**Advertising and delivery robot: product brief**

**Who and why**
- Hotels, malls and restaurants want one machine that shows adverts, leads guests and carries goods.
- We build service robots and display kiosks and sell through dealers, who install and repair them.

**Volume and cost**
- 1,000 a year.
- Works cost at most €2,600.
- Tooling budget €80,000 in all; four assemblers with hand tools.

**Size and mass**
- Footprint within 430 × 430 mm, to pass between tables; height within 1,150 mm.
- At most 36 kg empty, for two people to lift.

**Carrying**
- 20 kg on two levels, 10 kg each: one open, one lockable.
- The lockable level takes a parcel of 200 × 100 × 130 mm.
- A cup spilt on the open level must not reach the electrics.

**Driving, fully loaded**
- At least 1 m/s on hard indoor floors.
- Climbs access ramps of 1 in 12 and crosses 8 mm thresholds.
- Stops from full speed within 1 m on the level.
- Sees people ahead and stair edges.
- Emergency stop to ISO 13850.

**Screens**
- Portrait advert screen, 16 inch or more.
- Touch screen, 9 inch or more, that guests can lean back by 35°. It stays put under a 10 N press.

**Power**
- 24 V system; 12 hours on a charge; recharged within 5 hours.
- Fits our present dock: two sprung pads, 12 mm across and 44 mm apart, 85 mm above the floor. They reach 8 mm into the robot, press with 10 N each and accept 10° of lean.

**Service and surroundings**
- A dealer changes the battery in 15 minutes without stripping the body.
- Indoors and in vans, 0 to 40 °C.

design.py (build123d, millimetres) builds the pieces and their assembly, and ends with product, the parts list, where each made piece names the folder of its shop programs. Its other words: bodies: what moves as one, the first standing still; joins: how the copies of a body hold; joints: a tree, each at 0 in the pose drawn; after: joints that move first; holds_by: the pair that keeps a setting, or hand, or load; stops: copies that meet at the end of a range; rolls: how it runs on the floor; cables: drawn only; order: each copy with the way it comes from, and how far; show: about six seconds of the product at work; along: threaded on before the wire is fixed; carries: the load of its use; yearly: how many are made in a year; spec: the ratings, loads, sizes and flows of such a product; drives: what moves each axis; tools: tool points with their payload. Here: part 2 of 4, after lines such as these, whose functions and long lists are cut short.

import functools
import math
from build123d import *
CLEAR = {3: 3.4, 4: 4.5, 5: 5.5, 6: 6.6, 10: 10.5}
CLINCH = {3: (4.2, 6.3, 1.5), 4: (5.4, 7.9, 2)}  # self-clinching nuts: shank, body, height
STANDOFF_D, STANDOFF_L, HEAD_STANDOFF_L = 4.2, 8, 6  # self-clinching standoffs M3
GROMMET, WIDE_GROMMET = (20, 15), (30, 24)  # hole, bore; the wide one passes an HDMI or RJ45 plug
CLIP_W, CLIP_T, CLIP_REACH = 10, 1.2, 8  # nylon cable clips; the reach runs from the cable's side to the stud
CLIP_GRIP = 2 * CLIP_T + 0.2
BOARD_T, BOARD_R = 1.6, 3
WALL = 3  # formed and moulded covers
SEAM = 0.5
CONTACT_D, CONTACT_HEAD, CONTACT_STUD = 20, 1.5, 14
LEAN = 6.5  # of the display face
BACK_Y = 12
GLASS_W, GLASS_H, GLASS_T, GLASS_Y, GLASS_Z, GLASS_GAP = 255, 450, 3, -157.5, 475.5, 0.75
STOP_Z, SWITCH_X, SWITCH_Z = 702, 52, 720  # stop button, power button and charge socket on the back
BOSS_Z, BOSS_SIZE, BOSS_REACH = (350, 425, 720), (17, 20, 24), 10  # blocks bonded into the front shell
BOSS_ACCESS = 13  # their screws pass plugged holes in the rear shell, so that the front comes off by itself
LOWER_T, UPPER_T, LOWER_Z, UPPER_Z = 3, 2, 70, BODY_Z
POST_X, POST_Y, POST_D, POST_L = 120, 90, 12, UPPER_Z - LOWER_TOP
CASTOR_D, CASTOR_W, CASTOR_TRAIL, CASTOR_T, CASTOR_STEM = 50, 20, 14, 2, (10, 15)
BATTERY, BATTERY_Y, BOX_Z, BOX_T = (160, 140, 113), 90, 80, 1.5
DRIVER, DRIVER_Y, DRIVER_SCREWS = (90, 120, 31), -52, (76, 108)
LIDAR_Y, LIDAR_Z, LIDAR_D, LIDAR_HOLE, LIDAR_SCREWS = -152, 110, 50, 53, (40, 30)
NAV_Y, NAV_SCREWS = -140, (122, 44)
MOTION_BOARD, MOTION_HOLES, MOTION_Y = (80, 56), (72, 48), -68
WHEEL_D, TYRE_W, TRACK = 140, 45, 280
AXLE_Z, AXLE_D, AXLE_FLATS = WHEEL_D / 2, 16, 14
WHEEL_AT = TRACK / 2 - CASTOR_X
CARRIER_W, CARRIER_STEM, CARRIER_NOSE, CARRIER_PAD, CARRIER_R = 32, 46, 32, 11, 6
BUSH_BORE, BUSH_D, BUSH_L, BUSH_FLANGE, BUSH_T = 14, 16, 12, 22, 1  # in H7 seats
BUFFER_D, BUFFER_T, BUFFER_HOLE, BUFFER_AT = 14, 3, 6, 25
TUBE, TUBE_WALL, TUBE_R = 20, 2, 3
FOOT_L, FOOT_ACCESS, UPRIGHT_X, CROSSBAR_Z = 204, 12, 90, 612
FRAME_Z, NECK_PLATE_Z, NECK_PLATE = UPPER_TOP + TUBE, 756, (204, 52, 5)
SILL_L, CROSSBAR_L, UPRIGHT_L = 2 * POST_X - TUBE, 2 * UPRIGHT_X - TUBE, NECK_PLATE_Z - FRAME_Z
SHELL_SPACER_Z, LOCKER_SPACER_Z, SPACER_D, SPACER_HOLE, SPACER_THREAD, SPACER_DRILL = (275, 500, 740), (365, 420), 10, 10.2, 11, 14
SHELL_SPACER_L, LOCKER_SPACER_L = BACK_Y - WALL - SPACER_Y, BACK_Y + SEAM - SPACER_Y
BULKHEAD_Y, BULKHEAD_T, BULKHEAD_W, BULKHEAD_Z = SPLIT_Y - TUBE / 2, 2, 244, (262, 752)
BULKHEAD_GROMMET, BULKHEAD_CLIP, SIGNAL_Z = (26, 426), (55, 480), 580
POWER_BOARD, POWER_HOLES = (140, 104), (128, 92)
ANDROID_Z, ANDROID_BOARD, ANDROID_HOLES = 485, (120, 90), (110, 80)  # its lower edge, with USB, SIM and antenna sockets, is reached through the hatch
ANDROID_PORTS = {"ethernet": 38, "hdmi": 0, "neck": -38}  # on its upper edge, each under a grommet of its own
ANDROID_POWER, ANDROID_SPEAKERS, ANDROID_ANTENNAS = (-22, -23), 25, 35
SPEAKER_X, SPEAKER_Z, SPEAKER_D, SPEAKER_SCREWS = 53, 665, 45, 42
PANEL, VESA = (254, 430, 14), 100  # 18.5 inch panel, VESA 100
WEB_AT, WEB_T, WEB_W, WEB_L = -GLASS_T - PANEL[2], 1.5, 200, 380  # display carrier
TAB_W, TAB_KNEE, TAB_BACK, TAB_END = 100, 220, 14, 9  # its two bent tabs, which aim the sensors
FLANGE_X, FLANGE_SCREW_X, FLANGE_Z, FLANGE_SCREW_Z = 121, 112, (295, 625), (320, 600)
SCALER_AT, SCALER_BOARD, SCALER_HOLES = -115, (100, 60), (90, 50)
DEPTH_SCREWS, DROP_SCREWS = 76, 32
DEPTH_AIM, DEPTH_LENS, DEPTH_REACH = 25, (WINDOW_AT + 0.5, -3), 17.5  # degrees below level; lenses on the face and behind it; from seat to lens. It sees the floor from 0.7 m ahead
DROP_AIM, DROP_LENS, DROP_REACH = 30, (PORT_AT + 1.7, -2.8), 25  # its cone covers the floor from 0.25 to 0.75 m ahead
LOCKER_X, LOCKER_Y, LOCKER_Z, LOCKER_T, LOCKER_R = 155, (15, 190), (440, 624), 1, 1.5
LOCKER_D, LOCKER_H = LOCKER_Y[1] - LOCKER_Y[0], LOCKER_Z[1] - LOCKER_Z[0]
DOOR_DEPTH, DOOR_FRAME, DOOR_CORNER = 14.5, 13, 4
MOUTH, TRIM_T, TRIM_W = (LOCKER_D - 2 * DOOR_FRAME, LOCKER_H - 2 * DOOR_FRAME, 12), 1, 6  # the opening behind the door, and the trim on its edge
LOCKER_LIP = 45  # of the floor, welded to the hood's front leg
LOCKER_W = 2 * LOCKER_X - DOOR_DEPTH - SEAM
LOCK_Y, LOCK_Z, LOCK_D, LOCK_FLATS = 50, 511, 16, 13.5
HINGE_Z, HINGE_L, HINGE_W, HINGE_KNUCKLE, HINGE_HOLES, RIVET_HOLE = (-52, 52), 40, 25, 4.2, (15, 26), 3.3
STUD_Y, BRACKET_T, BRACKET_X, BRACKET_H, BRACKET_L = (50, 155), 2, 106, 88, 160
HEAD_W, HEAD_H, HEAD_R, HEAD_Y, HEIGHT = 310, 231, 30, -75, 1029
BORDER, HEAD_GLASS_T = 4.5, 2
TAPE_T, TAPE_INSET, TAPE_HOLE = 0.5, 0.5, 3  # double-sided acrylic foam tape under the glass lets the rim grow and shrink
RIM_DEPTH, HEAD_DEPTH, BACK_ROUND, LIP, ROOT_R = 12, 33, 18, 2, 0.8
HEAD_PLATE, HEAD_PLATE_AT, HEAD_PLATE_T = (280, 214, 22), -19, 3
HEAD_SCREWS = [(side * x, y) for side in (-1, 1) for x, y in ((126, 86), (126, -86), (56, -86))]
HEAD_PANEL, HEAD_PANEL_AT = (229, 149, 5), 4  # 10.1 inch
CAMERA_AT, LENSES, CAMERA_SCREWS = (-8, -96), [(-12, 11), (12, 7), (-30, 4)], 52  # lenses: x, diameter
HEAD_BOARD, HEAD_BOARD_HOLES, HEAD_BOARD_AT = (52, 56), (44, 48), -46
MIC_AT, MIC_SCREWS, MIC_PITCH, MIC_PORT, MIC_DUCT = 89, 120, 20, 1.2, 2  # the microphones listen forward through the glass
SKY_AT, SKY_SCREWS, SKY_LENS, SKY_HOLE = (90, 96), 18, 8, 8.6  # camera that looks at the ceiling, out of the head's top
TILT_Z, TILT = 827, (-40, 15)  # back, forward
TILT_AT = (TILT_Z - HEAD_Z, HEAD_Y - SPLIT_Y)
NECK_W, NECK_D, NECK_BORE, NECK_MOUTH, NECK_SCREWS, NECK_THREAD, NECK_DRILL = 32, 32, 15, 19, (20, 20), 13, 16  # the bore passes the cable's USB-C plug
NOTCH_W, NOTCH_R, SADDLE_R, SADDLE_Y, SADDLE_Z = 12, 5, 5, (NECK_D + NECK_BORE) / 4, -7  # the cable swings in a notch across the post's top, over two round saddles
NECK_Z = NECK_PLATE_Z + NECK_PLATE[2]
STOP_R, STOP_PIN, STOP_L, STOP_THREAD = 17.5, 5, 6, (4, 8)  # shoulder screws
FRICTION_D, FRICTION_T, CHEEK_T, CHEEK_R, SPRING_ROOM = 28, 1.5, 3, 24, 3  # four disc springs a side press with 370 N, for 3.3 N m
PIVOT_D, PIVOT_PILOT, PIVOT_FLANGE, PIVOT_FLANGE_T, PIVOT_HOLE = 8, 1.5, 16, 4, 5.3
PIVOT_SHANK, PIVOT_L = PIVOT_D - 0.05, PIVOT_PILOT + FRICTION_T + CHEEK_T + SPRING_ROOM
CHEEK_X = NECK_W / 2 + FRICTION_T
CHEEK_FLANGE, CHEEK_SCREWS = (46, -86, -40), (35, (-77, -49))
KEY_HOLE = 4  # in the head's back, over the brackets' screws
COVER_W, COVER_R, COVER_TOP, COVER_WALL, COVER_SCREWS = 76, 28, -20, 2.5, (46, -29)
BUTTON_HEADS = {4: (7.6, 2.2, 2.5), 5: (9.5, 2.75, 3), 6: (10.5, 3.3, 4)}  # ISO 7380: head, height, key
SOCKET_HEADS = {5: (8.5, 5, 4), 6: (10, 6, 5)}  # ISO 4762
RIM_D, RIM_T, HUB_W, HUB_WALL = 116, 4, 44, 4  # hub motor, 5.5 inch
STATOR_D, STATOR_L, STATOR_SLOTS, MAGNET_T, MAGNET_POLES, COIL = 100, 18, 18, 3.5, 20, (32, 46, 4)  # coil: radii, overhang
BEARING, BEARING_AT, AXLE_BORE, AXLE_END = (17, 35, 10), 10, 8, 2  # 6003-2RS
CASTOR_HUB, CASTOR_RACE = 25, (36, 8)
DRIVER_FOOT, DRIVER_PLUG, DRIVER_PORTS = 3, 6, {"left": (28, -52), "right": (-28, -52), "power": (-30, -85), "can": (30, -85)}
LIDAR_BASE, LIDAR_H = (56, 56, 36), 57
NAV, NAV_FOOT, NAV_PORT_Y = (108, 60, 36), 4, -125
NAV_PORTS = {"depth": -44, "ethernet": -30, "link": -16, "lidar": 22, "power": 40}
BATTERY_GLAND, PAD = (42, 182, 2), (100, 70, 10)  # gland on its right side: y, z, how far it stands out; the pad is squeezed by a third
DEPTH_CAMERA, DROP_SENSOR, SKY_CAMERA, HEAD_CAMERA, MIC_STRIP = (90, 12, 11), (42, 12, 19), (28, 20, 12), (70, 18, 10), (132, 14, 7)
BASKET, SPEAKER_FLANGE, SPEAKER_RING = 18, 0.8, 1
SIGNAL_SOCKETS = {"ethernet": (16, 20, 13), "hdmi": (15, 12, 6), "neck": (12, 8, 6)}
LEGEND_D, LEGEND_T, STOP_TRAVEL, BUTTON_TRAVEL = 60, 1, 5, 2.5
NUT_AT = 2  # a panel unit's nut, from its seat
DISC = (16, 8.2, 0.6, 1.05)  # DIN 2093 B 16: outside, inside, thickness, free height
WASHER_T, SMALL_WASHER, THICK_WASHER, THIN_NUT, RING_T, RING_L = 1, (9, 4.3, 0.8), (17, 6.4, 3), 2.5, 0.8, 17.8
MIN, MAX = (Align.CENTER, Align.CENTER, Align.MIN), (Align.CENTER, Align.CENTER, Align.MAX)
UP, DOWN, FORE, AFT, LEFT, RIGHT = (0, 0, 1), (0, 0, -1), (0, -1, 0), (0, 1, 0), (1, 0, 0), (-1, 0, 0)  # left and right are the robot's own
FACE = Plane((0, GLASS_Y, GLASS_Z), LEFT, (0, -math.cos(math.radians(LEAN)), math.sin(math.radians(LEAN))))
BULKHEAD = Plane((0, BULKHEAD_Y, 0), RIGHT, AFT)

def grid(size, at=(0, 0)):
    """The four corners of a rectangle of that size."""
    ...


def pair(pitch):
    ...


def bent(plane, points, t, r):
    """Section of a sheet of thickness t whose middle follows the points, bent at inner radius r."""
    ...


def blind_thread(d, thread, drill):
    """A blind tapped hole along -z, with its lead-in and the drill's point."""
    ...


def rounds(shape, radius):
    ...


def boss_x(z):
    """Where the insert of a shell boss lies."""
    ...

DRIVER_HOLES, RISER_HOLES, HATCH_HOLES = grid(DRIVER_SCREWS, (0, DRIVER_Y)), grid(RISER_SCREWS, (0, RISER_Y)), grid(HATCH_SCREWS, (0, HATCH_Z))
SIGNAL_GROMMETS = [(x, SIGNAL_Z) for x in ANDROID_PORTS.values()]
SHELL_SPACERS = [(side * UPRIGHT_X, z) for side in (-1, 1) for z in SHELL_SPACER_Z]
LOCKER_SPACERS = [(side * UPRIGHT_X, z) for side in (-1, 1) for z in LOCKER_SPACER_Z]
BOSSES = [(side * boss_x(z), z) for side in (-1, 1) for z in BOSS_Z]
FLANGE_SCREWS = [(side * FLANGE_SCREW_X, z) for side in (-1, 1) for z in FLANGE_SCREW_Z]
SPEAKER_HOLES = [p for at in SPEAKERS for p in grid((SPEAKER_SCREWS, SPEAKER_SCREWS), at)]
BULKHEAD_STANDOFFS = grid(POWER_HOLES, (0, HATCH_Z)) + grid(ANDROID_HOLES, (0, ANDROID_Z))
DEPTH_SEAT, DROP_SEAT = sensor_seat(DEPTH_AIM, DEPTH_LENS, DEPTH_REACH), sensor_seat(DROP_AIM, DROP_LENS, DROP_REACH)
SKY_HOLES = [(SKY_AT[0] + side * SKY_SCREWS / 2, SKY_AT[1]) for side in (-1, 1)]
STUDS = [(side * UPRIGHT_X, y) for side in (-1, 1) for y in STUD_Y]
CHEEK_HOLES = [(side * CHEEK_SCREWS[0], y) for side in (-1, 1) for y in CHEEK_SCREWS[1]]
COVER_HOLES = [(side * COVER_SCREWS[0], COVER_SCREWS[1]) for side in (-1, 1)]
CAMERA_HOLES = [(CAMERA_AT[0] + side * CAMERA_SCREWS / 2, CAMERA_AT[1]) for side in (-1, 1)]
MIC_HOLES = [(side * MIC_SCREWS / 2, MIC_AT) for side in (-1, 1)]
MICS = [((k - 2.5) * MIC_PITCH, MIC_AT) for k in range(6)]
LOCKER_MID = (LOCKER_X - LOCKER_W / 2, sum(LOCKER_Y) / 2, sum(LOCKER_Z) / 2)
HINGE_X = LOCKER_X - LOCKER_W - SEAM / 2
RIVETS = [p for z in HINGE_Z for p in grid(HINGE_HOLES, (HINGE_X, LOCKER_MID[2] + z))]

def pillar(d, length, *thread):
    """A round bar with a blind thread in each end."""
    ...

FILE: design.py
def make_dock_contact():
    with BuildPart() as contact:
        Cylinder(CONTACT_D / 2, CONTACT_HEAD, align=MIN)
        chamfer(contact.edges().group_by(Axis.Z)[-1], 0.5)
        Cylinder(5 / 2, CONTACT_STUD, align=MAX)  # M5
        chamfer(contact.edges().group_by(Axis.Z)[0], 0.6)
    return contact.part


# ======== Frame

def tube(length):
    """Square tube along z, from z = 0."""
    with BuildPart() as bar:
        with BuildSketch():
            RectangleRounded(TUBE, TUBE, TUBE_R)
            RectangleRounded(TUBE - 2 * TUBE_WALL, TUBE - 2 * TUBE_WALL, TUBE_R - TUBE_WALL, mode=Mode.SUBTRACT)
        extrude(amount=length)
    return bar.part


def make_frame_foot():
    with BuildPart() as foot:
        add(tube(FOOT_L))
        with Locations(*[Location((0, 0, FOOT_L / 2 + side * POST_Y), (-90, 0, 0)) for side in (-1, 1)]):
            Hole(CLEAR[6] / 2)
            Cylinder(FOOT_ACCESS / 2, TUBE, align=MIN, mode=Mode.SUBTRACT)  # the screw's head passes the upper wall
    return foot.part


def make_frame_sill():
    return tube(SILL_L)


def make_crossbar():
    return tube(CROSSBAR_L)


def make_upright():
    with BuildPart() as upright:
        add(tube(UPRIGHT_L))
        with Locations(*[Location((0, 0, z - FRAME_Z), (90, 0, 0)) for z in SHELL_SPACER_Z + LOCKER_SPACER_Z]):
            Hole(CLEAR[5] / 2)
            Cylinder(SPACER_HOLE / 2, TUBE, align=MAX, mode=Mode.SUBTRACT)
    return upright.part


def make_neck_plate():
    with BuildPart() as plate:
        with BuildSketch():
            RectangleRounded(*NECK_PLATE[:2], 5)
            Circle(NECK_BORE / 2, mode=Mode.SUBTRACT)
            with Locations(*grid(NECK_SCREWS)):
                Circle(CLEAR[5] / 2, mode=Mode.SUBTRACT)
        extrude(amount=NECK_PLATE[2])
    return plate.part


def make_shell_spacer():
    return pillar(SPACER_D, SHELL_SPACER_L, 5, SPACER_THREAD, SPACER_DRILL)


def make_locker_spacer():
    return pillar(SPACER_D, LOCKER_SPACER_L, 5, SPACER_THREAD, SPACER_DRILL)


def make_bulkhead():
    """Carries boards, speakers, display and front shell. Its y is the robot's z."""
    low, high = BULKHEAD_Z
    with BuildPart() as plate:
        with BuildSketch():
            with Locations((0, (low + high) / 2)):
                RectangleRounded(BULKHEAD_W, high - low, 6)
            for z in BOSS_Z:
                with Locations((0, z)):
                    RectangleRounded(2 * boss_x(z) + 14, 30, 5)
            with Locations((0, high)):  # room for the switches
                RectangleRounded(144, 2 * (high - STOP_Z), 6, mode=Mode.SUBTRACT)
                RectangleRounded(40, 2 * (high - STOP_Z + 24), 6, mode=Mode.SUBTRACT)
            for at, d in ((SHELL_SPACERS + LOCKER_SPACERS, CLEAR[5]), (BOSSES + FLANGE_SCREWS, CLEAR[4]), ([BULKHEAD_GROMMET], GROMMET[0]), (SIGNAL_GROMMETS, WIDE_GROMMET[0]), (BULKHEAD_STANDOFFS, STANDOFF_D),
                          (SPEAKER_HOLES + HATCH_HOLES, CLINCH[3][0]), ([BULKHEAD_CLIP], 4)):
                with Locations(*at):
                    Circle(d / 2, mode=Mode.SUBTRACT)
        extrude(amount=-BULKHEAD_T)
    return plate.part


def make_display_carrier():
    """A hat whose web leans with the display while its feet lie on the bulkhead. It stands in the robot's own frame."""
    x, web, foot, stub = (WEB_W - WEB_T) / 2, WEB_AT - WEB_T / 2, BULKHEAD_Y - BULKHEAD_T - WEB_T / 2, 10
    across, along = Plane(FACE.origin, LEFT, -FACE.y_dir), Plane(FACE.origin, FACE.y_dir, LEFT)
    on_tab = lambda seat, y: tuple(along.to_local_coords(seat.from_local_coords((0, y, -WEB_T / 2))))[:2]
    knee = on_tab(DROP_SEAT, (web - on_tab(DROP_SEAT, 0)[1]) / math.sin(math.radians(DROP_AIM + LEAN)))
    with BuildPart() as carrier:
        extrude(bent(across, [(-x, web - stub), (-x, web), (x, web), (x, web - stub)], WEB_T, WEB_T), amount=WEB_L / 2, both=True)
        for side in (-1, 1):
            extrude(bent(Plane.XY.offset(FLANGE_Z[0]), [(side * x, foot - stub), (side * x, foot), (side * FLANGE_X, foot)], WEB_T, WEB_T), amount=FLANGE_Z[1] - FLANGE_Z[0], dir=UP)
            ends = [FACE.from_local_coords((0, s * WEB_L / 2, web - stub)) for s in (1, -1)]
            with BuildSketch(Plane.YZ.offset(side * x)):
                Polygon(*((p.Y, p.Z) for p in ends), *((foot - stub, z) for z in FLANGE_Z), align=None)
            extrude(amount=WEB_T / 2, both=True)
        tabs = [on_tab(DROP_SEAT, -TAB_END), knee, (TAB_KNEE, web), on_tab(DEPTH_SEAT, -TAB_BACK), on_tab(DEPTH_SEAT, TAB_END)]
        extrude(bent(along, tabs, WEB_T, WEB_T), amount=TAB_W / 2, both=True)
        for seat, pitch in ((DEPTH_SEAT, DEPTH_SCREWS), (DROP_SEAT, DROP_SCREWS)):
            with Locations(seat), Locations(*pair(pitch)):
                Hole(CLEAR[3] / 2, 2 * WEB_T)
        with BuildSketch(FACE.offset(WEB_AT)):
            with Locations((0, 130)):
                RectangleRounded(130, 100, 12)
            with Locations((0, -175)):  # the panel's plug
                RectangleRounded(50, 24, 6)
            for at, d in ((grid((VESA, VESA)), CLEAR[4]), (grid(SCALER_HOLES, (0, SCALER_AT)), STANDOFF_D)):
                with Locations(*at):
                    Circle(d / 2)
        extrude(amount=-WEB_T, mode=Mode.SUBTRACT)
        with BuildSketch(BULKHEAD):
            with Locations(*FLANGE_SCREWS):
                Circle(CLINCH[4][0] / 2)
        extrude(amount=-2 * BULKHEAD_T - WEB_T, mode=Mode.SUBTRACT)
    return carrier.part


def board(size, holes):
    with BuildPart() as pcb:
        with BuildSketch():
            RectangleRounded(*size, BOARD_R)
            with Locations(*grid(holes)):
                Circle(3.2 / 2, mode=Mode.SUBTRACT)
        extrude(amount=BOARD_T)
    return pcb.part


def make_power_board():
    return board(POWER_BOARD, POWER_HOLES)


def make_motion_board():
    return board(MOTION_BOARD, MOTION_HOLES)


# ======== Locker: two U-shaped sheets welded into one another, and a door. Their origin is the locker's middle.

def make_locker_hood():
    y, top = (LOCKER_D - LOCKER_T) / 2, (LOCKER_H - LOCKER_T) / 2
    with BuildPart() as hood:
        extrude(bent(Plane.YZ, [(-y, LOCKER_LIP + 0.1 - LOCKER_H / 2), (-y, top), (y, top), (y, -LOCKER_H / 2)], LOCKER_T, LOCKER_R), amount=LOCKER_W / 2, both=True)
        with BuildSketch(Plane.XZ):
            with Locations(*[(x - LOCKER_MID[0], z - LOCKER_MID[2]) for x, z in RIVETS if x > HINGE_X]):
                Circle(RIVET_HOLE / 2)
        extrude(amount=-LOCKER_D, mode=Mode.SUBTRACT)
    return hood.part


def make_locker_floor():
    x, low, top, depth = (LOCKER_W - LOCKER_T) / 2, (LOCKER_T - LOCKER_H) / 2, LOCKER_H / 2 - LOCKER_T - 0.1, LOCKER_D - 2 * LOCKER_T - 0.2
    lip, relief = (LOCKER_T - LOCKER_D) / 2, 4
    with BuildPart() as floor:
        extrude(bent(Plane.XZ, [(-x, top), (-x, low), (x, low), (x, top)], LOCKER_T, LOCKER_R), amount=depth / 2, both=True)
        fillet(floor.edges().filter_by(Axis.X).group_by(Axis.Z)[-1], LOCKER_R)
        with Locations((0, -LOCKER_D / 2, low)):  # relief for the lip's bend
            Box(LOCKER_W - 2 * relief, 2 * relief, 2 * LOCKER_T, mode=Mode.SUBTRACT)
        extrude(bent(Plane.YZ, [(lip, low + 2 * relief), (lip, low), (lip + 2 * relief, low)], LOCKER_T, LOCKER_R), amount=LOCKER_W / 2 - relief - 1.5, both=True)
        with Locations((0, lip, LOCKER_LIP - LOCKER_H / 2)):
            Box(LOCKER_W, LOCKER_T, LOCKER_LIP - relief, align=MAX)
        with BuildSketch(Plane.YZ):
            RectangleRounded(*MOUTH)
        extrude(amount=-LOCKER_W, mode=Mode.SUBTRACT)
        with Locations(*[(x - LOCKER_MID[0], y - LOCKER_MID[1]) for x, y in STUDS]):
            Hole(5 / 2)  # self-clinching studs
    return floor.part


def make_locker_door():
    """A shallow pan; its outer face lies on x = 0."""
    y, z, flat = (LOCKER_D - LOCKER_T) / 2, (LOCKER_H - LOCKER_T) / 2, LOCKER_T + LOCKER_R + 0.3
    with BuildPart() as door:
        extrude(bent(Plane.XY, [(DOOR_DEPTH, -y), (LOCKER_T / 2, -y), (LOCKER_T / 2, y), (DOOR_DEPTH, y)], LOCKER_T, LOCKER_R), amount=LOCKER_H / 2 - flat, both=True)
        extrude(bent(Plane.XZ, [(DOOR_DEPTH, -z), (LOCKER_T / 2, -z), (LOCKER_T / 2, z), (DOOR_DEPTH, z)], LOCKER_T, LOCKER_R), amount=LOCKER_D / 2 - flat, both=True)
        fillet(door.edges().group_by(Axis.X)[-1].group_by(SortBy.LENGTH)[0], DOOR_CORNER)
        with BuildSketch(Plane.YZ):  # a 16 mm cam lock's hole with two flats
            with Locations((LOCK_Y - LOCKER_MID[1], LOCK_Z - LOCKER_MID[2])):
                Circle(LOCK_D / 2 + 0.1)
                Rectangle(2 * LOCK_D, LOCK_FLATS + 0.2, mode=Mode.INTERSECT)
        extrude(amount=LOCKER_T, mode=Mode.SUBTRACT)
        with BuildSketch(Plane.XZ):
            with Locations(*[(x + LOCKER_X, z - LOCKER_MID[2]) for x, z in RIVETS if x < HINGE_X]):
                Circle(RIVET_HOLE / 2)
        extrude(amount=-LOCKER_D, mode=Mode.SUBTRACT)
    return door.part


def locker_bracket(side):
    """A gusset with one flange on the spacers and one under the locker. Its origin lies on the robot's middle plane, at the locker's floor and the spacers' ends."""
    t, x, inner, clear = BRACKET_T, side * (BRACKET_X - BRACKET_T / 2), side * (UPRIGHT_X - 11), 4 * BRACKET_T
    with BuildPart() as bracket:
        extrude(bent(Plane.XY.offset(-clear), [(inner, t / 2), (x, t / 2), (x, clear)], t, t), amount=BRACKET_H - clear, dir=DOWN)
        extrude(bent(Plane.XZ.offset(-clear), [(inner, -t / 2), (x, -t / 2), (x, -clear)], t, t), amount=BRACKET_L - clear, dir=AFT)
        with BuildSketch(Plane.YZ.offset(x)):
            Polygon((clear, -clear), (clear, -BRACKET_H), (2 * clear, -BRACKET_H), (BRACKET_L, -2 * clear), (BRACKET_L, -clear), align=None)
        extrude(amount=t / 2, both=True)
        with Locations(*[(side * UPRIGHT_X, y - BACK_Y - SEAM) for y in STUD_Y]):
            Hole(CLEAR[5] / 2)
        with Locations(*[Location((side * UPRIGHT_X, 0, z - LOCKER_Z[0]), (90, 0, 0)) for z in LOCKER_SPACER_Z]):
            Hole(CLEAR[5] / 2)
    return bracket.part


def make_left_locker_bracket():
    return locker_bracket(1)


def make_right_locker_bracket():
    return locker_bracket(-1)


# ======== Neck and head

def cable_notch():
    """The room in which the head's cable swings out of the neck's bore."""
    with BuildPart() as notch:
        with BuildSketch(Plane.YZ.shift_origin((0, 0, SADDLE_Z))):
            Rectangle(2 * NECK_D, NECK_D, align=(Align.CENTER, Align.MIN))
            with Locations((-SADDLE_Y, 0), (SADDLE_Y, 0)):
                Circle(SADDLE_R, mode=Mode.SUBTRACT)
        extrude(amount=NOTCH_W / 2, both=True)
        fillet(notch.edges().filter_by(GeomType.CIRCLE), NOTCH_R)
    return notch.part


def make_neck_post():
    """Its origin lies on the tilt axis."""
    foot = NECK_Z - TILT_Z
    with BuildPart() as post:
        with BuildSketch(Plane.YZ):
            Circle(NECK_D / 2)
            Rectangle(NECK_D, -foot, align=(Align.CENTER, Align.MAX))
        extrude(amount=NECK_W / 2, both=True)
        with Locations((0, 0, NECK_D / 2)):  # the head's cable runs up here
            CounterSinkHole(NECK_BORE / 2, NECK_MOUTH / 2, counter_sink_angle=90)
        add(cable_notch(), mode=Mode.SUBTRACT)
        with Locations(*[Location((x, y, foot), (180, 0, 0)) for x, y in grid(NECK_SCREWS)]):
            add(blind_thread(5, NECK_THREAD, NECK_DRILL), mode=Mode.SUBTRACT)
        for side in (-1, 1):
            with Locations(Location((side * NECK_W / 2, 0, 0), (0, side * 90, 0))):
                CounterBoreHole(5 / 2, PIVOT_D / 2, PIVOT_PILOT, depth=NECK_W / 2)
        with Locations(Location((0, 0, -STOP_R), (0, 90, 0))):
            Hole(STOP_THREAD[0] / 2)  # tapped, for both stop pins
    return post.part


def head_bracket(side):
    """A cheek that turns on the neck, with a slot for the stop pin, and a flange on the head plate. It stands in the head's frame."""
    t, x, plate = CHEEK_T, side * (CHEEK_X + CHEEK_T / 2), HEAD_PLATE_AT - HEAD_PLATE_T
    reach, low, high = CHEEK_FLANGE
    root, axis = plate - 2 * t - 1, Vector(TILT_AT)
    touch = lambda p, way: axis + (Vector(p) - axis).normalized().rotate(Axis.Z, way * math.degrees(math.acos(CHEEK_R / (Vector(p) - axis).length))) * CHEEK_R
    swing = CenterArc(TILT_AT, STOP_R, 180 - TILT[1] + 0.5, TILT[1] - TILT[0] - 1)
    with BuildPart() as bracket:
        extrude(bent(Plane.XZ.offset(-low), [(side * reach, plate - t / 2), (x, plate - t / 2), (x, root)], t, t), amount=high - low, dir=AFT)
        with BuildSketch(Plane.YZ.offset(x)):
            with BuildLine():
                Polyline(touch((high, root), -1), (high, root), (low, root), touch((low, root), 1))
                ThreePointArc(touch((low, root), 1), axis - Vector(0, CHEEK_R), touch((high, root), -1))
            make_face()
            with Locations(TILT_AT):
                Circle(PIVOT_D / 2, mode=Mode.SUBTRACT)
            SlotArc(swing, STOP_PIN + 0.3, mode=Mode.SUBTRACT)
        extrude(amount=t / 2, both=True)
        with Locations(*[p for p in CHEEK_HOLES if p[0] * side > 0]):
            Hole(CLEAR[4] / 2)
    return bracket.part


def make_left_head_bracket():
    return head_bracket(1)


def make_right_head_bracket():
    return head_bracket(-1)


def make_pivot_bush():
    """Screwed solid to the neck; its length sets the disc springs' squeeze."""
    with BuildPart() as bush:
        Cylinder(PIVOT_FLANGE / 2, PIVOT_FLANGE_T, align=MIN)
        Cylinder(PIVOT_SHANK / 2, PIVOT_L, align=MAX)
        chamfer(bush.edges().group_by(Axis.Z)[0] + bush.edges().group_by(Axis.Z)[-1], 0.3)
        Hole(PIVOT_HOLE / 2)
    return bush.part


def outline(z, inset):
    """The head's outline at depth z, set in by inset."""
    with BuildSketch(Plane.XY.offset(z)) as sketch:
        RectangleRounded(HEAD_W - 2 * inset, HEAD_H - 2 * inset, HEAD_R - inset)
    return sketch.sketch


def sky_notch():
    """The ceiling camera looks out between rim and back, half through each."""
    with BuildPart() as notch:
        with Locations(Location((SKY_AT[0], HEAD_H / 2, -RIM_DEPTH), (90, 0, 0))):
            Cylinder(SKY_HOLE / 2, 4 * WALL)
    return notch.part


def ledge_opening():
    """Panel and camera pass the rim's ledge here."""
    with BuildSketch() as opening:
        with Locations((0, HEAD_PANEL_AT)):
            RectangleRounded(HEAD_PANEL[0] + 6, HEAD_PANEL[1] + 6, 3)
        with Locations((CAMERA_AT[0], CAMERA_AT[1] + 10)):
            RectangleRounded(CAMERA_SCREWS + 16, 38, 3)
    return opening.sketch


def make_head_glass_tape():
    """Bonds the glass to the rim's ledge, and seals the microphones' ducts between them."""
    with BuildPart() as tape:
        extrude(outline(0, BORDER + TAPE_INSET), amount=TAPE_T)
        extrude(ledge_opening(), amount=TAPE_T, mode=Mode.SUBTRACT)
        with Locations(*MICS):
            Hole(TAPE_HOLE / 2)
    return tape.part


def make_head_rim():
    ledge = -HEAD_GLASS_T
    with BuildPart() as rim:
        extrude(outline(-RIM_DEPTH, 0), amount=RIM_DEPTH, taper=1.5)
        fillet(rim.edges().group_by(Axis.Z)[-1], 1.5)
        extrude(outline(ledge - TAPE_T, BORDER - 0.5), amount=TAPE_T - ledge, taper=-2, mode=Mode.SUBTRACT)
        extrude(outline(-RIM_DEPTH, WALL), amount=RIM_DEPTH + ledge - WALL, taper=1.5, mode=Mode.SUBTRACT)
        extrude(outline(-RIM_DEPTH, WALL / 2), amount=LIP + 0.2, taper=2, mode=Mode.SUBTRACT)  # rebate for the back's lip
        extrude(ledge_opening(), amount=-RIM_DEPTH, mode=Mode.SUBTRACT)
        with Locations(*[(x, y, HEAD_PLATE_AT) for x, y in HEAD_SCREWS]):
            Cone(3, 3.25, ledge - WALL - HEAD_PLATE_AT, align=MIN)
            Cone(1.2, 1.05, ledge - WALL - HEAD_PLATE_AT, align=MIN, mode=Mode.SUBTRACT)
        underside = rim.faces().filter_by(Plane.XY).filter_by_position(Axis.Z, ledge - WALL - 0.1, ledge - WALL + 0.1).sort_by(SortBy.AREA)[-1]
        fillet(underside.outer_wire().edges() + rounds(underside, 3.25), ROOT_R)
        with Locations(*MICS):
            Hole(MIC_DUCT / 2)
        add(sky_notch(), mode=Mode.SUBTRACT)
    return rim.part


@functools.cache
def head_back_body(wall=0.0):
    with BuildPart() as body:
        extrude(outline(-RIM_DEPTH, wall), amount=HEAD_DEPTH - RIM_DEPTH - wall, dir=DOWN, taper=2)
        fillet(body.edges().group_by(Axis.Z)[0], BACK_ROUND - wall)
    return body.part


def make_head_back():
    plate, floor = HEAD_PLATE_AT - HEAD_PLATE_T, WALL - HEAD_DEPTH
    low, high = TILT_AT[0] - CHEEK_R - 1, CHEEK_FLANGE[2] + 4
    with BuildPart() as back:
        add(head_back_body())
        extrude(outline(-RIM_DEPTH, WALL / 2 + 0.2), amount=LIP, taper=2)
        extrude(outline(-RIM_DEPTH, WALL), amount=LIP, mode=Mode.SUBTRACT)
        add(head_back_body(WALL), mode=Mode.SUBTRACT)
        with Locations(*[(x, y, floor) for x, y in HEAD_SCREWS]):
            Cone(5.6, 5.3, plate - floor, align=MIN)
        with Locations(*[(x, y, -HEAD_DEPTH) for x, y in HEAD_SCREWS]):
            Cone(3.6, 3.3, HEAD_DEPTH + plate - 2.5, align=MIN, mode=Mode.SUBTRACT)
            Hole(CLEAR[3] / 2)
        with Locations(*[(x, y, floor) for x, y in COVER_HOLES]):
            Cone(3.2, 3, 6, align=MIN)
        with Locations(*[(x, y, -HEAD_DEPTH) for x, y in COVER_HOLES]):
            Cone(1.2, 1.05, WALL + 6, align=MIN, mode=Mode.SUBTRACT)
        with BuildSketch(Plane.XY.offset(-HEAD_DEPTH)):
            with Locations((0, (low + high) / 2)):  # the cheeks and the cable pass here
                RectangleRounded(2 * (CHEEK_X + CHEEK_T + 2), high - low, 2)
        extrude(amount=BACK_ROUND, taper=1, mode=Mode.SUBTRACT)
        add(sky_notch(), mode=Mode.SUBTRACT)
        with Locations((SKY_AT[0], HEAD_H / 2, -RIM_DEPTH)):  # the lip is broken there
            Box(SKY_HOLE, 4 * WALL, LIP, align=MIN, mode=Mode.SUBTRACT)
        with Locations(*CHEEK_HOLES):
            Hole(KEY_HOLE / 2)
        inside = back.faces().filter_by(Plane.XY).filter_by_position(Axis.Z, floor - 0.1, floor + 0.1).sort_by(SortBy.AREA)[-1]
        fillet(rounds(inside, 5.6) + rounds(inside, 3.2), ROOT_R)
    return back.part


@functools.cache
def cover_body(wall=0.0):
    """A hood over the hinge, round about the tilt axis, with draft all round."""
    r, lean = COVER_R - wall, math.tan(math.radians(2))
    rise, half, top = -HEAD_DEPTH - TILT_AT[1] + r, COVER_W / 2 - wall, COVER_TOP - wall
    with BuildPart() as body:
        with BuildSketch(Plane.YZ) as side:
            Polygon((TILT_AT[0] - r - (rise - r) * lean, -HEAD_DEPTH), (TILT_AT[0] - r + r * lean, -HEAD_DEPTH - rise), (top - rise * lean, -HEAD_DEPTH - rise), (top, -HEAD_DEPTH), align=None)
            fillet(side.vertices().group_by(Axis.Y)[0], r)
        extrude(amount=half + 1, both=True)
        with BuildSketch(Plane.XZ):
            Polygon((-half, -HEAD_DEPTH), (2 * rise * lean - half, -HEAD_DEPTH - 2 * rise), (half - 2 * rise * lean, -HEAD_DEPTH - 2 * rise), (half, -HEAD_DEPTH), align=None)
        extrude(amount=HEAD_H, both=True, mode=Mode.INTERSECT)
        flanks = body.faces().sort_by(Axis.X)
        fillet([e for f in (flanks[0], flanks[-1]) for e in f.edges() if e.center().Z < -HEAD_DEPTH - 1], 5 - wall)
    return body.part


def neck_slot():
    """The room in which the neck swings through the cover."""
    with BuildPart() as slot:
        with BuildSketch(Plane.XY.offset(-HEAD_DEPTH)):
            with Locations((0, TILT_AT[0] - COVER_R / 2 - 3)):
                RectangleRounded(NECK_W + 4.5, COVER_R + 2, 3)
        extrude(amount=-2 * COVER_R, taper=1)
    return slot.part


def make_neck_cover():
    with BuildPart() as cover:
        add(cover_body())
        with BuildSketch(Plane.XY.offset(-HEAD_DEPTH)):
            with Locations((0, COVER_SCREWS[1])):
                RectangleRounded(2 * COVER_SCREWS[0] + 12, 12, 5)
            with Locations(*COVER_HOLES):
                Circle(CLEAR[3] / 2, mode=Mode.SUBTRACT)
        extrude(amount=-COVER_WALL)
        add(cover_body(COVER_WALL), mode=Mode.SUBTRACT)
        add(neck_slot(), mode=Mode.SUBTRACT)
    return cover.part

def make_head_plate():
    with BuildPart() as plate:
        with BuildSketch():
            RectangleRounded(*HEAD_PLATE)
            with Locations((-82, 5), (82, 5)):
                RectangleRounded(70, 120, 12, mode=Mode.SUBTRACT)
            with Locations((0, 32)):
                RectangleRounded(56, 66, 12, mode=Mode.SUBTRACT)
            for at, d in ((HEAD_SCREWS + CAMERA_HOLES + MIC_HOLES + SKY_HOLES, CLEAR[3]), (CHEEK_HOLES, CLINCH[4][0]), (grid(HEAD_BOARD_HOLES, (0, HEAD_BOARD_AT)), STANDOFF_D), ([(0, HEAD_BOARD_AT - 4)], 16)):
                with Locations(*at):
                    Circle(d / 2, mode=Mode.SUBTRACT)
        extrude(amount=-HEAD_PLATE_T)
    return plate.part


# ======== Bought: fasteners

def key_socket(top, key, depth):
    with BuildPart() as socket:
        with BuildSketch(Plane.XY.offset(top)):
            RegularPolygon(key / 2, 6, major_radius=False)
        extrude(amount=-depth)
    return socket.part


def make_button_screw(d, length):
    head, height, key = BUTTON_HEADS[d]
    with BuildPart() as screw:
        with BuildSketch(Plane.XZ):
            with BuildLine():
                Polyline((0.62 * key, height), (0, height), (0, -length), (0.4 * d, -length), (d / 2, 0.1 * d - length), (d / 2, 0), (head / 2, 0), (head / 2, 0.15 * height))
                RadiusArc((head / 2, 0.15 * height), (0.62 * key, height), -0.6 * head)
            make_face()
        revolve(axis=Axis.Z)
        add(key_socket(height, key, 0.6 * height), mode=Mode.SUBTRACT)
    return screw.part


def make_socket_screw(d, length):
    head, height, key = SOCKET_HEADS[d]
    with BuildPart() as screw:
        Cylinder(head / 2, height, align=MIN)
        Cylinder(d / 2, length, align=MAX)
        chamfer(screw.edges().group_by(Axis.Z)[0] + screw.edges().group_by(Axis.Z)[-1], 0.1 * d)
        add(key_socket(height, key, 0.55 * height), mode=Mode.SUBTRACT)
    return screw.part


def make_pan_screw(d, length):
    head, height = 2.6 + d, 2.4
    with BuildPart() as screw:
        Cylinder(head / 2, height, align=MIN)
        fillet(screw.edges().group_by(Axis.Z)[-1], 1.3)
        Cylinder(d / 2, length, align=MAX)
        with Locations((0, 0, height), Location((0, 0, height), (0, 0, 90))):
            Box(2.8, 0.7, 1.4, align=MAX, mode=Mode.SUBTRACT)
    return screw.part


def make_nut(d=5, flats=8, height=4.7, collar=0, z=0):
    with BuildPart() as nut:
        with BuildSketch(Plane.XY.offset(z)):
            RegularPolygon(flats / 2, 6, major_radius=False)
        extrude(amount=height)
        if collar:
            Cylinder(flats / 2 - 0.25, height + collar, align=MIN)
        Hole(d / 2)
    return nut.part


def make_ring(outside, inside, length):
    """A washer, sleeve or insert that stands on z = 0."""
    with BuildPart() as ring:
        Cylinder(outside / 2, length, align=MIN)
        Hole(inside / 2)
    return ring.part


def make_pin(d, length):
    with BuildPart() as pin:
        Cylinder(d / 2, length, align=MIN)
        chamfer(pin.edges().group_by(Axis.Z)[-1], 0.4)
    return pin.part


def make_insert():
    with BuildPart() as insert:
        Cylinder(5 / 2, 8, align=MAX)
        Hole(4 / 2)
    return insert.part


def make_clinch_nut(d):
    shank, body, height = CLINCH[d]
    with BuildPart() as nut:
        Cylinder(body / 2, height, align=MIN)
        Cylinder(shank / 2, 0.9, align=MAX)
        Hole(d / 2)
    return nut.part


def make_hexagon_standoff(d, length):
    flats, stud = {3: 5.5, 4: 7}[d], 2 * d
    with BuildPart() as standoff:
        with BuildSketch():
            RegularPolygon(flats / 2, 6, major_radius=False, rotation=30)
        extrude(amount=length)
        Cylinder(d / 2, stud, align=MAX)
        with Locations((0, 0, length)):
            Cylinder(d / 2, stud, align=MAX, mode=Mode.SUBTRACT)
    return standoff.part


def make_blind_rivet():
    """As set in hinge leaf and sheet."""
    back = -2 * LOCKER_T
    with BuildPart() as rivet:
        with BuildSketch(Plane.XZ):
            with BuildLine():
                Polyline((3.35, 0.45), (3.35, 0), (1.6, 0), (1.6, back))
                Spline((1.6, back), (2.3, back - 1.28), (1.73, back - 3.2), tangents=((1, 0), (-0.2, -1)))
                Polyline((1.73, back - 3.2), (1, back - 3.2), (1, 1.3))
                ThreePointArc((1, 1.3), (2.14, 1.06), (3.35, 0.45))
            make_face()
        revolve(axis=Axis.Z)
    return rivet.part


def make_rivet_mandrel():
    tail = -2 * LOCKER_T - 3.2
    with BuildPart() as mandrel:
        with Locations((0, 0, tail)):
            Cylinder(1, 0.39 - tail, align=MIN)
            Cylinder(1.47, 1.28, align=MAX)
        fillet(mandrel.edges().group_by(Axis.Z)[0], 0.8)
    return mandrel.part


def make_disc_spring():
    outside, inside, t, height = DISC
    with BuildPart() as disc:
        with BuildSketch(Plane.XZ):
            Polygon((outside / 2, 0), (outside / 2, t), (inside / 2, height), (inside / 2, height - t), align=None)
        revolve(axis=Axis.Z)
    return disc.part


def make_shoulder_screw():
    """The shoulder seats on z = 0."""
    d, length = STOP_THREAD
    with BuildPart() as screw:
        Cylinder(STOP_PIN / 2, STOP_L, align=MIN)
        with Locations((0, 0, STOP_L)):
            Cylinder(9 / 2, 4, align=MIN)
        Cylinder(3 / 2, length, align=MAX)
        with Locations((0, 0, -length)):
            Cylinder(d / 2, length - 2, align=MIN)
        chamfer(screw.edges().group_by(Axis.Z)[0] + screw.edges().group_by(Axis.Z)[-1], 0.4)
        add(key_socket(STOP_L + 4, 2.5, 2), mode=Mode.SUBTRACT)
    return screw.part


def make_bush():
    """The flange's back lies on z = 0."""
    with BuildPart() as bush:
        Cylinder(BUSH_D / 2, BUSH_L - BUSH_T, align=MAX)
        chamfer(bush.edges().group_by(Axis.Z)[0], 0.3)
        Cylinder(BUSH_FLANGE / 2, BUSH_T, align=MIN)
        Hole(BUSH_BORE / 2)
        fillet(rounds(bush, BUSH_BORE / 2).sort_by(Axis.Z)[-1], 0.9)
    return bush.part


def make_rubber_stud(d, height):
    with BuildPart() as stud:
        Cylinder(d / 2, height, align=MIN)
        fillet(stud.edges().group_by(Axis.Z)[-1], 1)
    return stud.part


def make_buffer():
    """Pushed into the lower plate, whose top lies on z = 0."""
    with BuildPart() as buffer:
        add(make_rubber_stud(BUFFER_D, BUFFER_T))
        Cylinder(BUFFER_HOLE / 2, LOWER_T, align=MAX)
        with Locations((0, 0, -LOWER_T)):
            Cone(BUFFER_HOLE / 2 - 1, BUFFER_HOLE / 2 + 1, 3, align=MAX)
    return buffer.part


def make_hole_plug():
    r, grip = BOSS_ACCESS / 2, 4.2
    with BuildPart() as plug:
        with BuildSketch(Plane.XZ):
            Polygon((0, 0), (r - 1.2, 0), (r - 1.2, -9.5), (r - 0.6, -9.5), (r + 0.35, -grip), (r - 0.1, -grip), (r - 0.1, 0), (r + 1.75, 0), (r + 1.75, 1.2), (0, 1.5), align=None)
        revolve(axis=Axis.Z)
        with Locations((0, 0, -0.8)), PolarLocations(r, 4):  # slots between its fingers
            Box(r, 1.6, 9, align=MAX, mode=Mode.SUBTRACT)
    return plug.part


def make_edge_trim():
    """As it sits on the locker's end wall, whose middle lies on z = 0."""
    with BuildPart() as trim:
        with BuildSketch():
            RectangleRounded(MOUTH[0] + 2 * TRIM_W, MOUTH[1] + 2 * TRIM_W, MOUTH[2] + TRIM_W)
            RectangleRounded(MOUTH[0] - 2 * TRIM_T, MOUTH[1] - 2 * TRIM_T, MOUTH[2] - TRIM_T, mode=Mode.SUBTRACT)
        extrude(amount=LOCKER_T / 2 + TRIM_T, both=True)
        fillet([e for f in trim.faces().filter_by(Plane.XY) for e in f.inner_wires()[0].edges()], 1.4)
        with BuildSketch():
            Rectangle(LOCKER_D, LOCKER_H)
            RectangleRounded(*MOUTH, mode=Mode.SUBTRACT)
        extrude(amount=LOCKER_T / 2, both=True, mode=Mode.SUBTRACT)
    return trim.part


def make_grommet(hole, bore, panel=2):
    with BuildPart() as grommet:
        with Locations((0, 0, 1), (0, 0, -panel - 1)):
            Cylinder(hole - bore / 2, 2)
        fillet(grommet.edges().filter_by(GeomType.CIRCLE), 0.8)
        Cylinder(hole / 2, panel, align=MAX)
        Hole(bore / 2)
    return grommet.part


def make_cable_bush():
    with BuildPart() as bush:
        Cylinder(NECK_BORE / 2, NECK_PLATE[2], align=MIN)
        Cylinder(NECK_BORE / 2 + 1.5, 1.5, align=MAX)
        Hole(5.8 / 2)  # grips the neck's cable; its split and ribs are left off
        fillet(bush.edges().group_by(Axis.Z)[0], 0.6)
    return bush.part


def make_p_clip(d):
    """Drawn shut, with its screw hole at the origin."""
    r, bend, x = (d + CLIP_T) / 2, 1 + CLIP_T / 2, -CLIP_REACH - d / 2
    axis, leg = r + CLIP_T / 2, 1.5 * CLIP_T + 0.2
    fall = math.asin((axis - leg - bend) / (r + bend))
    root = x + (r + bend) * math.cos(fall)
    with BuildPart() as clip:
        with BuildLine(Plane.XZ) as path:
            Line((CLIP_W / 2, CLIP_T / 2), (x, CLIP_T / 2))
            CenterArc((x, axis), r, -90, -270 - math.degrees(fall))
            CenterArc((root, leg + bend), bend, 180 - math.degrees(fall), 90 + math.degrees(fall))
            Line((root, leg), (CLIP_W / 2, leg))
        with BuildSketch(Plane((CLIP_W / 2, 0, CLIP_T / 2), AFT, RIGHT)):
            Rectangle(CLIP_W, CLIP_T)
        sweep(path=path.line)
        Hole(4.4 / 2)
        fillet(clip.edges().filter_by(Axis.Z).group_by(Axis.X)[-1], 0.4 * CLIP_W)
    return clip.part


def make_open_clip(d):
    """The cable is pressed into it after it is screwed on. Its screw hole lies at the origin."""
    x, axis = -CLIP_REACH - d / 2, CLIP_T + d / 2
    with BuildPart() as clip:
        with BuildSketch(Plane.XZ):
            with Locations((x, 0)):
                Rectangle(CLIP_W / 2 - x, CLIP_GRIP, align=(Align.MIN, Align.MIN))
            with Locations((x, axis)):
                Circle(axis - 0.1)
                Circle(d / 2, mode=Mode.SUBTRACT)
                Rectangle(0.8 * d, d, align=(Align.CENTER, Align.MIN), mode=Mode.SUBTRACT)
        extrude(amount=CLIP_W / 2, both=True)
        Hole(4.4 / 2)
        fillet(clip.edges().filter_by(Axis.Z).group_by(Axis.X)[-1], 0.4 * CLIP_W)
    return clip.part


def make_ring_terminal():
    with BuildPart() as terminal:
        with BuildSketch():
            Circle(9.5 / 2)
            Rectangle(7.1, 3.4, align=(Align.MIN, Align.CENTER))
            Circle(5.3 / 2, mode=Mode.SUBTRACT)
        extrude(amount=RING_T)
        with Locations(Location((6.5, 0, 2), (0, 90, 0))):
            add(make_ring(4, 4 - 2 * RING_T, 4.8))
    return terminal.part


def make_terminal_sleeve():
    with BuildPart() as sleeve:
        with Locations(Location((7.3, 0, 2), (0, 90, 0))):
            add(make_ring(4.9, 4.06, RING_L - 7.3))
    return sleeve.part


# ======== Bought: hub motor. Its z runs along the axle, outward from the wheel's middle.

def make_motor_stator():
    """The slotted stack on its hollow axle."""
    inner, outer, _ = COIL
    stub = WHEEL_AT + CARRIER_W / 2 + AXLE_END
    with BuildPart() as stator:
        with BuildSketch():
            Circle(STATOR_D / 2)
            with PolarLocations((inner + outer) / 2, STATOR_SLOTS):
                Rectangle(outer - inner, 7, mode=Mode.SUBTRACT)
            with PolarLocations(STATOR_D / 2, STATOR_SLOTS):
                Rectangle(10, 2, mode=Mode.SUBTRACT)
        extrude(amount=STATOR_L / 2, both=True)
        Cylinder(BEARING[0] / 2 + 2, 2 * BEARING_AT)
        Cylinder(BEARING[0] / 2, 2 * (BEARING_AT + BEARING[2]))
        Cylinder(AXLE_D / 2, stub, align=MAX)
        with Locations(*[(side * (AXLE_FLATS / 2 + 2), 0, CARRIER_W / 2 - WHEEL_AT) for side in (-1, 1)]):
            Box(4, AXLE_D, stub, align=MAX, mode=Mode.SUBTRACT)
        Cylinder(AXLE_BORE / 2, stub, align=MAX, mode=Mode.SUBTRACT)
    return stator.part


def make_motor_winding():
    inner, outer, overhang = COIL
    with BuildPart() as winding:
        with Locations((0, 0, STATOR_L / 2), (0, 0, -STATOR_L / 2 - overhang)):
            add(make_ring(2 * outer, 2 * inner, overhang))
        fillet(winding.edges().group_by(Axis.Z)[0] + winding.edges().group_by(Axis.Z)[-1], 3)
        with PolarLocations((inner + outer) / 2, STATOR_SLOTS):
            Box(outer - inner - 1, 6.5, STATOR_L)
    return winding.part


def make_motor_encoder():
    with BuildPart() as encoder:
        with Locations((0, 0, -STATOR_L / 2 - BOARD_T)):
            add(make_ring(60, 44, BOARD_T))
            with PolarLocations(26, 4, angular_range=96):  # three Hall sensors and the line sensor
                Box(4, 5, 2, align=MAX)
    return encoder.part


def make_inner_ring():
    return make_ring(sum(BEARING[:2]) / 2 - 0.1, BEARING[0], BEARING[2])


def make_outer_ring():
    return make_ring(BEARING[1], sum(BEARING[:2]) / 2, BEARING[2])


def make_motor_magnets():
    bore = RIM_D - 2 * RIM_T
    with BuildPart() as magnets:
        Cylinder(bore / 2, STATOR_L + 2)
        Hole(bore / 2 - MAGNET_T)
        with PolarLocations(bore / 2 - MAGNET_T, MAGNET_POLES):
            Box(MAGNET_T, 1, STATOR_L + 2, mode=Mode.SUBTRACT)
    return magnets.part


def make_motor_rotor():
    """Rim and both side covers, each with its bearing seat."""
    half, seat = HUB_W / 2, BEARING_AT + BEARING[2]
    with BuildPart() as rotor:
        Cylinder(RIM_D / 2, HUB_W)
        Cylinder(RIM_D / 2 - RIM_T, HUB_W - 2 * HUB_WALL, mode=Mode.SUBTRACT)
        with Locations(*[(0, 0, side * (half + BEARING_AT + 1) / 2) for side in (-1, 1)]):
            Cylinder(BEARING[1] / 2 + 3.5, half - BEARING_AT - 1)
        Cylinder(BEARING[1] / 2, 2 * seat, mode=Mode.SUBTRACT)
        Cylinder(BEARING[1] / 2 - 3, 2 * seat + 1, mode=Mode.SUBTRACT)
        Cylinder(AXLE_D / 2 + 1, HUB_W, align=MAX, mode=Mode.SUBTRACT)
        with Locations((0, 0, half), (0, 0, -half)), PolarLocations(RIM_D / 2 - 7, 6):  # the covers' screws
            Cylinder(3, 3, mode=Mode.SUBTRACT)
    return rotor.part


def make_tyre():
    with BuildPart() as tyre:
        Cylinder(WHEEL_D / 2, TYRE_W)
        fillet(tyre.edges().filter_by(GeomType.CIRCLE), 8)
        Hole(RIM_D / 2)
    return tyre.part


# ======== Bought: castor. The head's top lies on z = 0, the wheel trails at -x.

CASTOR_AXLE = Location((-CASTOR_TRAIL, 0, CASTOR_D / 2 - LOWER_Z), (90, 0, 0))


def make_castor_head():
    (race, height), (stem, length) = CASTOR_RACE, CASTOR_STEM
    crown = 2 * CASTOR_T + height
    with BuildPart() as head:
        with BuildSketch():
            Circle(race / 2)
            Rectangle(race, 32, mode=Mode.INTERSECT)  # flats for a spanner
        extrude(amount=-CASTOR_T)
        Cylinder(stem / 2, length, align=MIN)
        chamfer(head.edges().group_by(Axis.Z)[-1], 1)
        with Locations((0, 0, -CASTOR_T)):  # upper ball race
            Cone(0.46 * race, 0.36 * race, height / 2 - 0.1, align=MAX)
        Cylinder(4, crown + 1, align=MAX)  # king pin, riveted under the fork
        with Locations((0, 0, -crown - 0.1)):
            Cone(3.6, 5.8, 1.8, align=MAX)
    return head.part


def make_castor_fork():
    race, height = CASTOR_RACE
    top, axle, width = -CASTOR_T - height, CASTOR_AXLE.position, CASTOR_HUB + 2 * CASTOR_T
    with BuildPart() as fork:
        with BuildSketch(Plane.YZ):
            with Locations((0, top - LOWER_Z)):
                RectangleRounded(width, 2 * LOWER_Z, 5)
                RectangleRounded(CASTOR_HUB, 2 * (LOWER_Z - CASTOR_T), 3, mode=Mode.SUBTRACT)
        extrude(amount=CASTOR_D, both=True)
        with BuildSketch(Plane.XZ):
            Polygon((race / 2, top), (-race / 2, top), (axle.X - 8, axle.Z - 8), (axle.X + 4, axle.Z - 8), (race / 2, top - height), align=None)
            fillet(vertices().group_by(Axis.Y)[0], 6)
        extrude(amount=CASTOR_D, both=True, mode=Mode.INTERSECT)
        with Locations((0, 0, top)):  # lower ball race
            Cone(race / 2, 0.46 * race, height / 2, align=MIN)
            Cylinder(4.1, 2 * height, mode=Mode.SUBTRACT)
        with Locations(CASTOR_AXLE):
            Cylinder(3, width + 9.6)
            with Locations((0, 0, width / 2), (0, 0, -width / 2 - 4)):
                add(make_nut(5, 9.6, 4))
    return fork.part


def make_castor_wheel():
    with BuildPart() as wheel:
        with Locations(CASTOR_AXLE):
            Cylinder(CASTOR_D / 2, CASTOR_W)
            fillet(wheel.edges().filter_by(GeomType.CIRCLE), 3.2)
            with Locations((0, 0, CASTOR_W / 2), (0, 0, -CASTOR_W / 2)):
                Cylinder(CASTOR_D / 3, 12, mode=Mode.SUBTRACT)
            Cylinder(7.4, CASTOR_HUB - 0.4)
            Hole(3.1)
    return wheel.part


# ======== Bought: electrics

def case(size, radius=2.0, taps=(), depth=6, d=3):
    """A unit's housing on z = 0, with tapped holes in its underside."""
    with BuildPart() as box:
        with BuildSketch():
            RectangleRounded(size[0], size[1], radius)
        extrude(amount=size[2])
        if taps:
            with Locations(*taps):
                Cylinder(d / 2, depth, align=MIN, mode=Mode.SUBTRACT)
    return box.part


def module(size, holes, parts):
    """A bought circuit board with its chips and sockets: x, y, length, width, height."""
    with BuildPart() as pcb:
        add(board(size, holes))
        for x, y, *box in parts:
            with Locations((x, y, BOARD_T)):
                Box(*box, align=MIN)
    return pcb.part


def make_battery():
    y, z, out = BATTERY_GLAND
    with BuildPart() as battery:
        add(case(BATTERY, 6))
        fillet(battery.edges().group_by(Axis.Z)[0] + battery.edges().group_by(Axis.Z)[-1], 3)
        with Locations(Location((-BATTERY[0] / 2, y - BATTERY_Y, z - BOX_Z - BOX_T), (0, 90, 0))):  # where its lead comes out
            Cylinder(12 / 2, 2 * out)
    return battery.part


def make_motor_driver():
    width, length, height = DRIVER
    with BuildPart() as driver:
        add(case((width, length, DRIVER_FOOT), 3))
        add(case((width, length - 24, height)))
        with Locations((0, 0, height)), GridLocations(5, 0, 7, 1):  # cooling fins
            Box(2, length - 34, DRIVER_PLUG, align=MIN)
        with Locations(*[(x, y - DRIVER_Y, height) for x, y in DRIVER_PORTS.values()]):
            Box(14, 22, DRIVER_PLUG, align=MIN)
        with Locations(*grid(DRIVER_SCREWS)):
            Hole(CLEAR[4] / 2)
    return driver.part


def make_lidar_base():
    return case(LIDAR_BASE, 6, grid(LIDAR_SCREWS))


def make_lidar_head():
    with BuildPart() as head:
        with Locations((0, 0, LIDAR_BASE[2])):
            Cylinder(LIDAR_D / 2, LIDAR_H - LIDAR_BASE[2], align=MIN)
        fillet(head.edges().group_by(Axis.Z)[-1], 3)
    return head.part


def make_navigation_computer():
    width, depth, height = NAV
    with BuildPart() as computer:
        add(case((NAV_SCREWS[0] + 12, depth, NAV_FOOT), 3))
        add(case(NAV, 3))
        with Locations((0, -10, height)), GridLocations(6, 0, 17, 1):  # cooling fins
            Box(3, depth / 2, 8, align=MAX, mode=Mode.SUBTRACT)
        with Locations(*[(x, NAV_PORT_Y - NAV_Y, height) for x in NAV_PORTS.values()]):
            Box(9, 14, 1, align=MIN)
        with Locations(*grid(NAV_SCREWS)):
            Hole(CLEAR[4] / 2)
    return computer.part


def make_android_board():
    w, h = ANDROID_BOARD
    chips = [(0, 5, 36, 36, 10), (-36, 5, 14, 24, 1.5), (36, -8, 22, 30, 3)]
    signals = [(ANDROID_PORTS[name], (h - size[1]) / 2, *size) for name, size in SIGNAL_SOCKETS.items()]
    service = [(-10, 7 - h / 2, 13, 14, 7), (14, 8 - h / 2, 16, 16, 2)]  # USB and SIM
    small = [(*ANDROID_POWER, 8, 6, 8), *((x, ANDROID_SPEAKERS, 6, 6, 6) for x, _ in pair(w - 6)), *((x, 3 - h / 2, 4, 6, 6) for x, _ in pair(2 * ANDROID_ANTENNAS))]
    return module(ANDROID_BOARD, ANDROID_HOLES, chips + signals + service + small)


def make_display_driver():
    h = SCALER_BOARD[1]
    return module(SCALER_BOARD, SCALER_HOLES, [(0, 0, 20, 20, 2), (-30, 0, 10, 10, 6), (-19, 6 - h / 2, 15, 12, 8), (-35, 6 - h / 2, 9, 12, 8), (0, h / 2 - 3, 32, 6, 5)])


def make_head_board():
    h = HEAD_BOARD[1]
    with BuildPart() as pcb:
        add(module(HEAD_BOARD, HEAD_BOARD_HOLES, [(0, 6, 12, 12, 1.5), (2, h / 2 - 3, 26, 6, 3), (CAMERA_AT[0], 3 - h / 2, 14, 6, 3)]))
        with Locations((0, -4)):  # the neck cable's socket
            Box(12, 8, 8, align=MAX)
    return pcb.part


def make_front_glass():
    return case((GLASS_W, GLASS_H, GLASS_T))


def make_front_panel():
    return case(PANEL, 2, grid((VESA, VESA)), 8, 4)


def make_head_glass():
    with BuildPart() as glass:
        extrude(outline(0, BORDER), amount=-HEAD_GLASS_T)
        for x, d in LENSES:
            with Locations((CAMERA_AT[0] + x, CAMERA_AT[1])):
                Hole(d / 2 + 0.3)
        with Locations(*MICS):
            Hole(MIC_PORT / 2)
    return glass.part


def make_head_panel():
    return case(HEAD_PANEL, 1)


def sensor(size, pitch, lenses, reach):
    """A housing with lenses (x, diameter) that stand up to z = reach."""
    with BuildPart() as unit:
        add(case(size, 2, pair(pitch)))
        for x, d in lenses:
            with Locations((x, 0, size[2])):
                Cylinder(d / 2, reach - size[2], align=MIN)
    return unit.part


def make_head_camera():
    return sensor(HEAD_CAMERA, CAMERA_SCREWS, LENSES, -HEAD_PLATE_AT - 0.5)


def make_depth_camera():
    return sensor(DEPTH_CAMERA, DEPTH_SCREWS, [(-22, 5), (0, 5), (22, 5)], DEPTH_REACH)


def make_drop_sensor():
    return sensor(DROP_SENSOR, DROP_SCREWS, [(-8, 3), (8, 3)], DROP_REACH)


def make_ceiling_camera():
    """Its lens stands out of its upper side, flush with the head's top."""
    with BuildPart() as camera:
        add(case(SKY_CAMERA, 2, pair(SKY_SCREWS)))
        with Locations(Location((0, 0, -RIM_DEPTH - HEAD_PLATE_AT), (-90, 0, 0))):
            Cylinder(SKY_LENS / 2, HEAD_H / 2 - SKY_AT[1] - 0.2, align=MIN)
    return camera.part


def make_microphone_strip():
    return sensor(MIC_STRIP, MIC_SCREWS, [(x, 6) for x, _ in MICS], -HEAD_PLATE_AT - HEAD_GLASS_T - WALL)


def make_speaker_frame():
    """Pressed basket with its pole plates; the flange's back lies on z = 0."""
    r, flange = SPEAKER_D / 2, SPEAKER_FLANGE
    with BuildPart() as frame:
        with BuildSketch(Plane.XZ):
            Polygon((0, -BASKET), (r - 0.5, -BASKET), (r + 0.9, 0), (r + 0.9, flange), (r, flange), (r - 1.4, flange - BASKET), (0, flange - BASKET), align=None)
        revolve(axis=Axis.Z)
        with PolarLocations(r, 4), Locations((0, 0, -0.48 * BASKET)):  # windows behind the cone
            Box(12, 20, BASKET / 2, mode=Mode.SUBTRACT)
        with BuildSketch():
            RectangleRounded(52, 52, 5)
            Circle(r, mode=Mode.SUBTRACT)
            with GridLocations(SPEAKER_SCREWS, SPEAKER_SCREWS, 2, 2):
                Circle(CLEAR[3] / 2, mode=Mode.SUBTRACT)
        extrude(amount=flange)
        with Locations((0, 0, -BASKET)):
            Cylinder(8, 14, align=MAX)
            with Locations((0, 0, 0), (0, 0, -11)):
                Cylinder(19, 3, align=MAX)
    return frame.part


def make_speaker_magnet():
    with BuildPart() as magnet:
        with Locations((0, 0, -BASKET - 11)):
            add(make_ring(40, 20, 8))
        chamfer(magnet.edges().filter_by(GeomType.CIRCLE), 0.5)
    return magnet.part


def make_speaker_terminals():
    outward = (Align.CENTER, Align.MAX, Align.MAX)
    with BuildPart() as terminals:
        with Locations((0, -19.1, -BASKET)):
            Box(10, 2.8, 1, align=outward)
            with Locations((-3, 0, -1), (3, 0, -1)):
                Box(2.4, 4.1, 0.5, align=outward)
    return terminals.part


def make_speaker_cone():
    r = SPEAKER_D / 2
    with BuildPart() as cone:
        with BuildSketch(Plane.XZ):
            with BuildLine():
                for z in (0.8, 1.2):
                    Line((r + 1.5, z), (r - 0.5, z))
                    ThreePointArc((r - 0.5, z), (r - 2.5, z + 1.5), (r - 4.5, z))
                    Line((r - 4.5, z), (8.6, z - 15.5))
                    ThreePointArc((8.6, z - 15.5), (4.3, z - 13.3), (0, z - 12.5))
                Line((r + 1.5, 0.8), (r + 1.5, 1.2))
                Line((0, -11.7), (0, -11.3))
            make_face()
        revolve(axis=Axis.Z)
        with Locations((0, 0, SPEAKER_FLANGE)):  # the card ring that holds the edge down
            add(make_ring(51, 2 * r + 1, SPEAKER_RING))
    return cone.part


def make_stop_body():
    """Emergency stop for a 22 mm hole; the collar seats on z = 0."""
    with BuildPart() as body:
        Cylinder(29.5 / 2, 11, align=MIN)
        fillet(body.edges().group_by(Axis.Z)[-1], 1.2)
        Cylinder(22 / 2, 13, align=MAX)
        with Locations((0, 0, 11)):
            Cylinder(9.2, 2 * STOP_TRAVEL + 2, mode=Mode.SUBTRACT)
    return body.part


def make_stop_head():
    with BuildPart() as head:
        with Locations((0, 0, 20)):
            Cylinder(40 / 2, 19, align=MIN)
        fillet(head.edges().group_by(Axis.Z)[-1], 9.5)
        fillet(head.edges().group_by(Axis.Z)[0], 1.5)
        with Locations((0, 0, 10.2)):
            Cylinder(9.05, 10, align=MIN)
    return head.part


def make_stop_nut():
    with BuildPart() as nut:
        with Locations((0, 0, -NUT_AT - 6)):
            add(make_ring(29, 22, 6))
        with PolarLocations(29 / 2, 12):
            Hole(1.5)
    return nut.part


def make_stop_contacts():
    with BuildPart() as contacts:
        with Locations((0, 0, -19)):
            add(case((29.5, 29.5, 6)))
            with GridLocations(10, 0, 2, 1):
                Box(9.7, 38, 28, align=MAX)
        with Locations((0, 0, -47)), GridLocations(10, 28, 2, 2):  # terminal screws
            Cylinder(3.2, 2, mode=Mode.SUBTRACT)
    return contacts.part


def make_button_body():
    """Latching push button for a 19 mm hole; the head seats on z = 0."""
    with BuildPart() as body:
        Cylinder(22 / 2, 2, align=MIN)
        chamfer(body.edges().group_by(Axis.Z)[-1], 0.8)
        Cylinder(19 / 2, 16, align=MAX)
        Cylinder(17 / 2, 30, align=MAX)
        with Locations((0, 0, -30)), GridLocations(4.75, 0, 3, 1):
            Box(0.5, 2.8, 7, align=MAX)
        with Locations((0, 0, -0.6 - BUTTON_TRAVEL)):
            Cylinder(14.7 / 2, 9, align=MIN, mode=Mode.SUBTRACT)
    return body.part


def make_button():
    with BuildPart() as button:
        with Locations((0, 0, -0.5)):
            Cylinder(14.5 / 2, 2.8, align=MIN)
        fillet(button.edges().group_by(Axis.Z)[-1], 0.25)
    return button.part
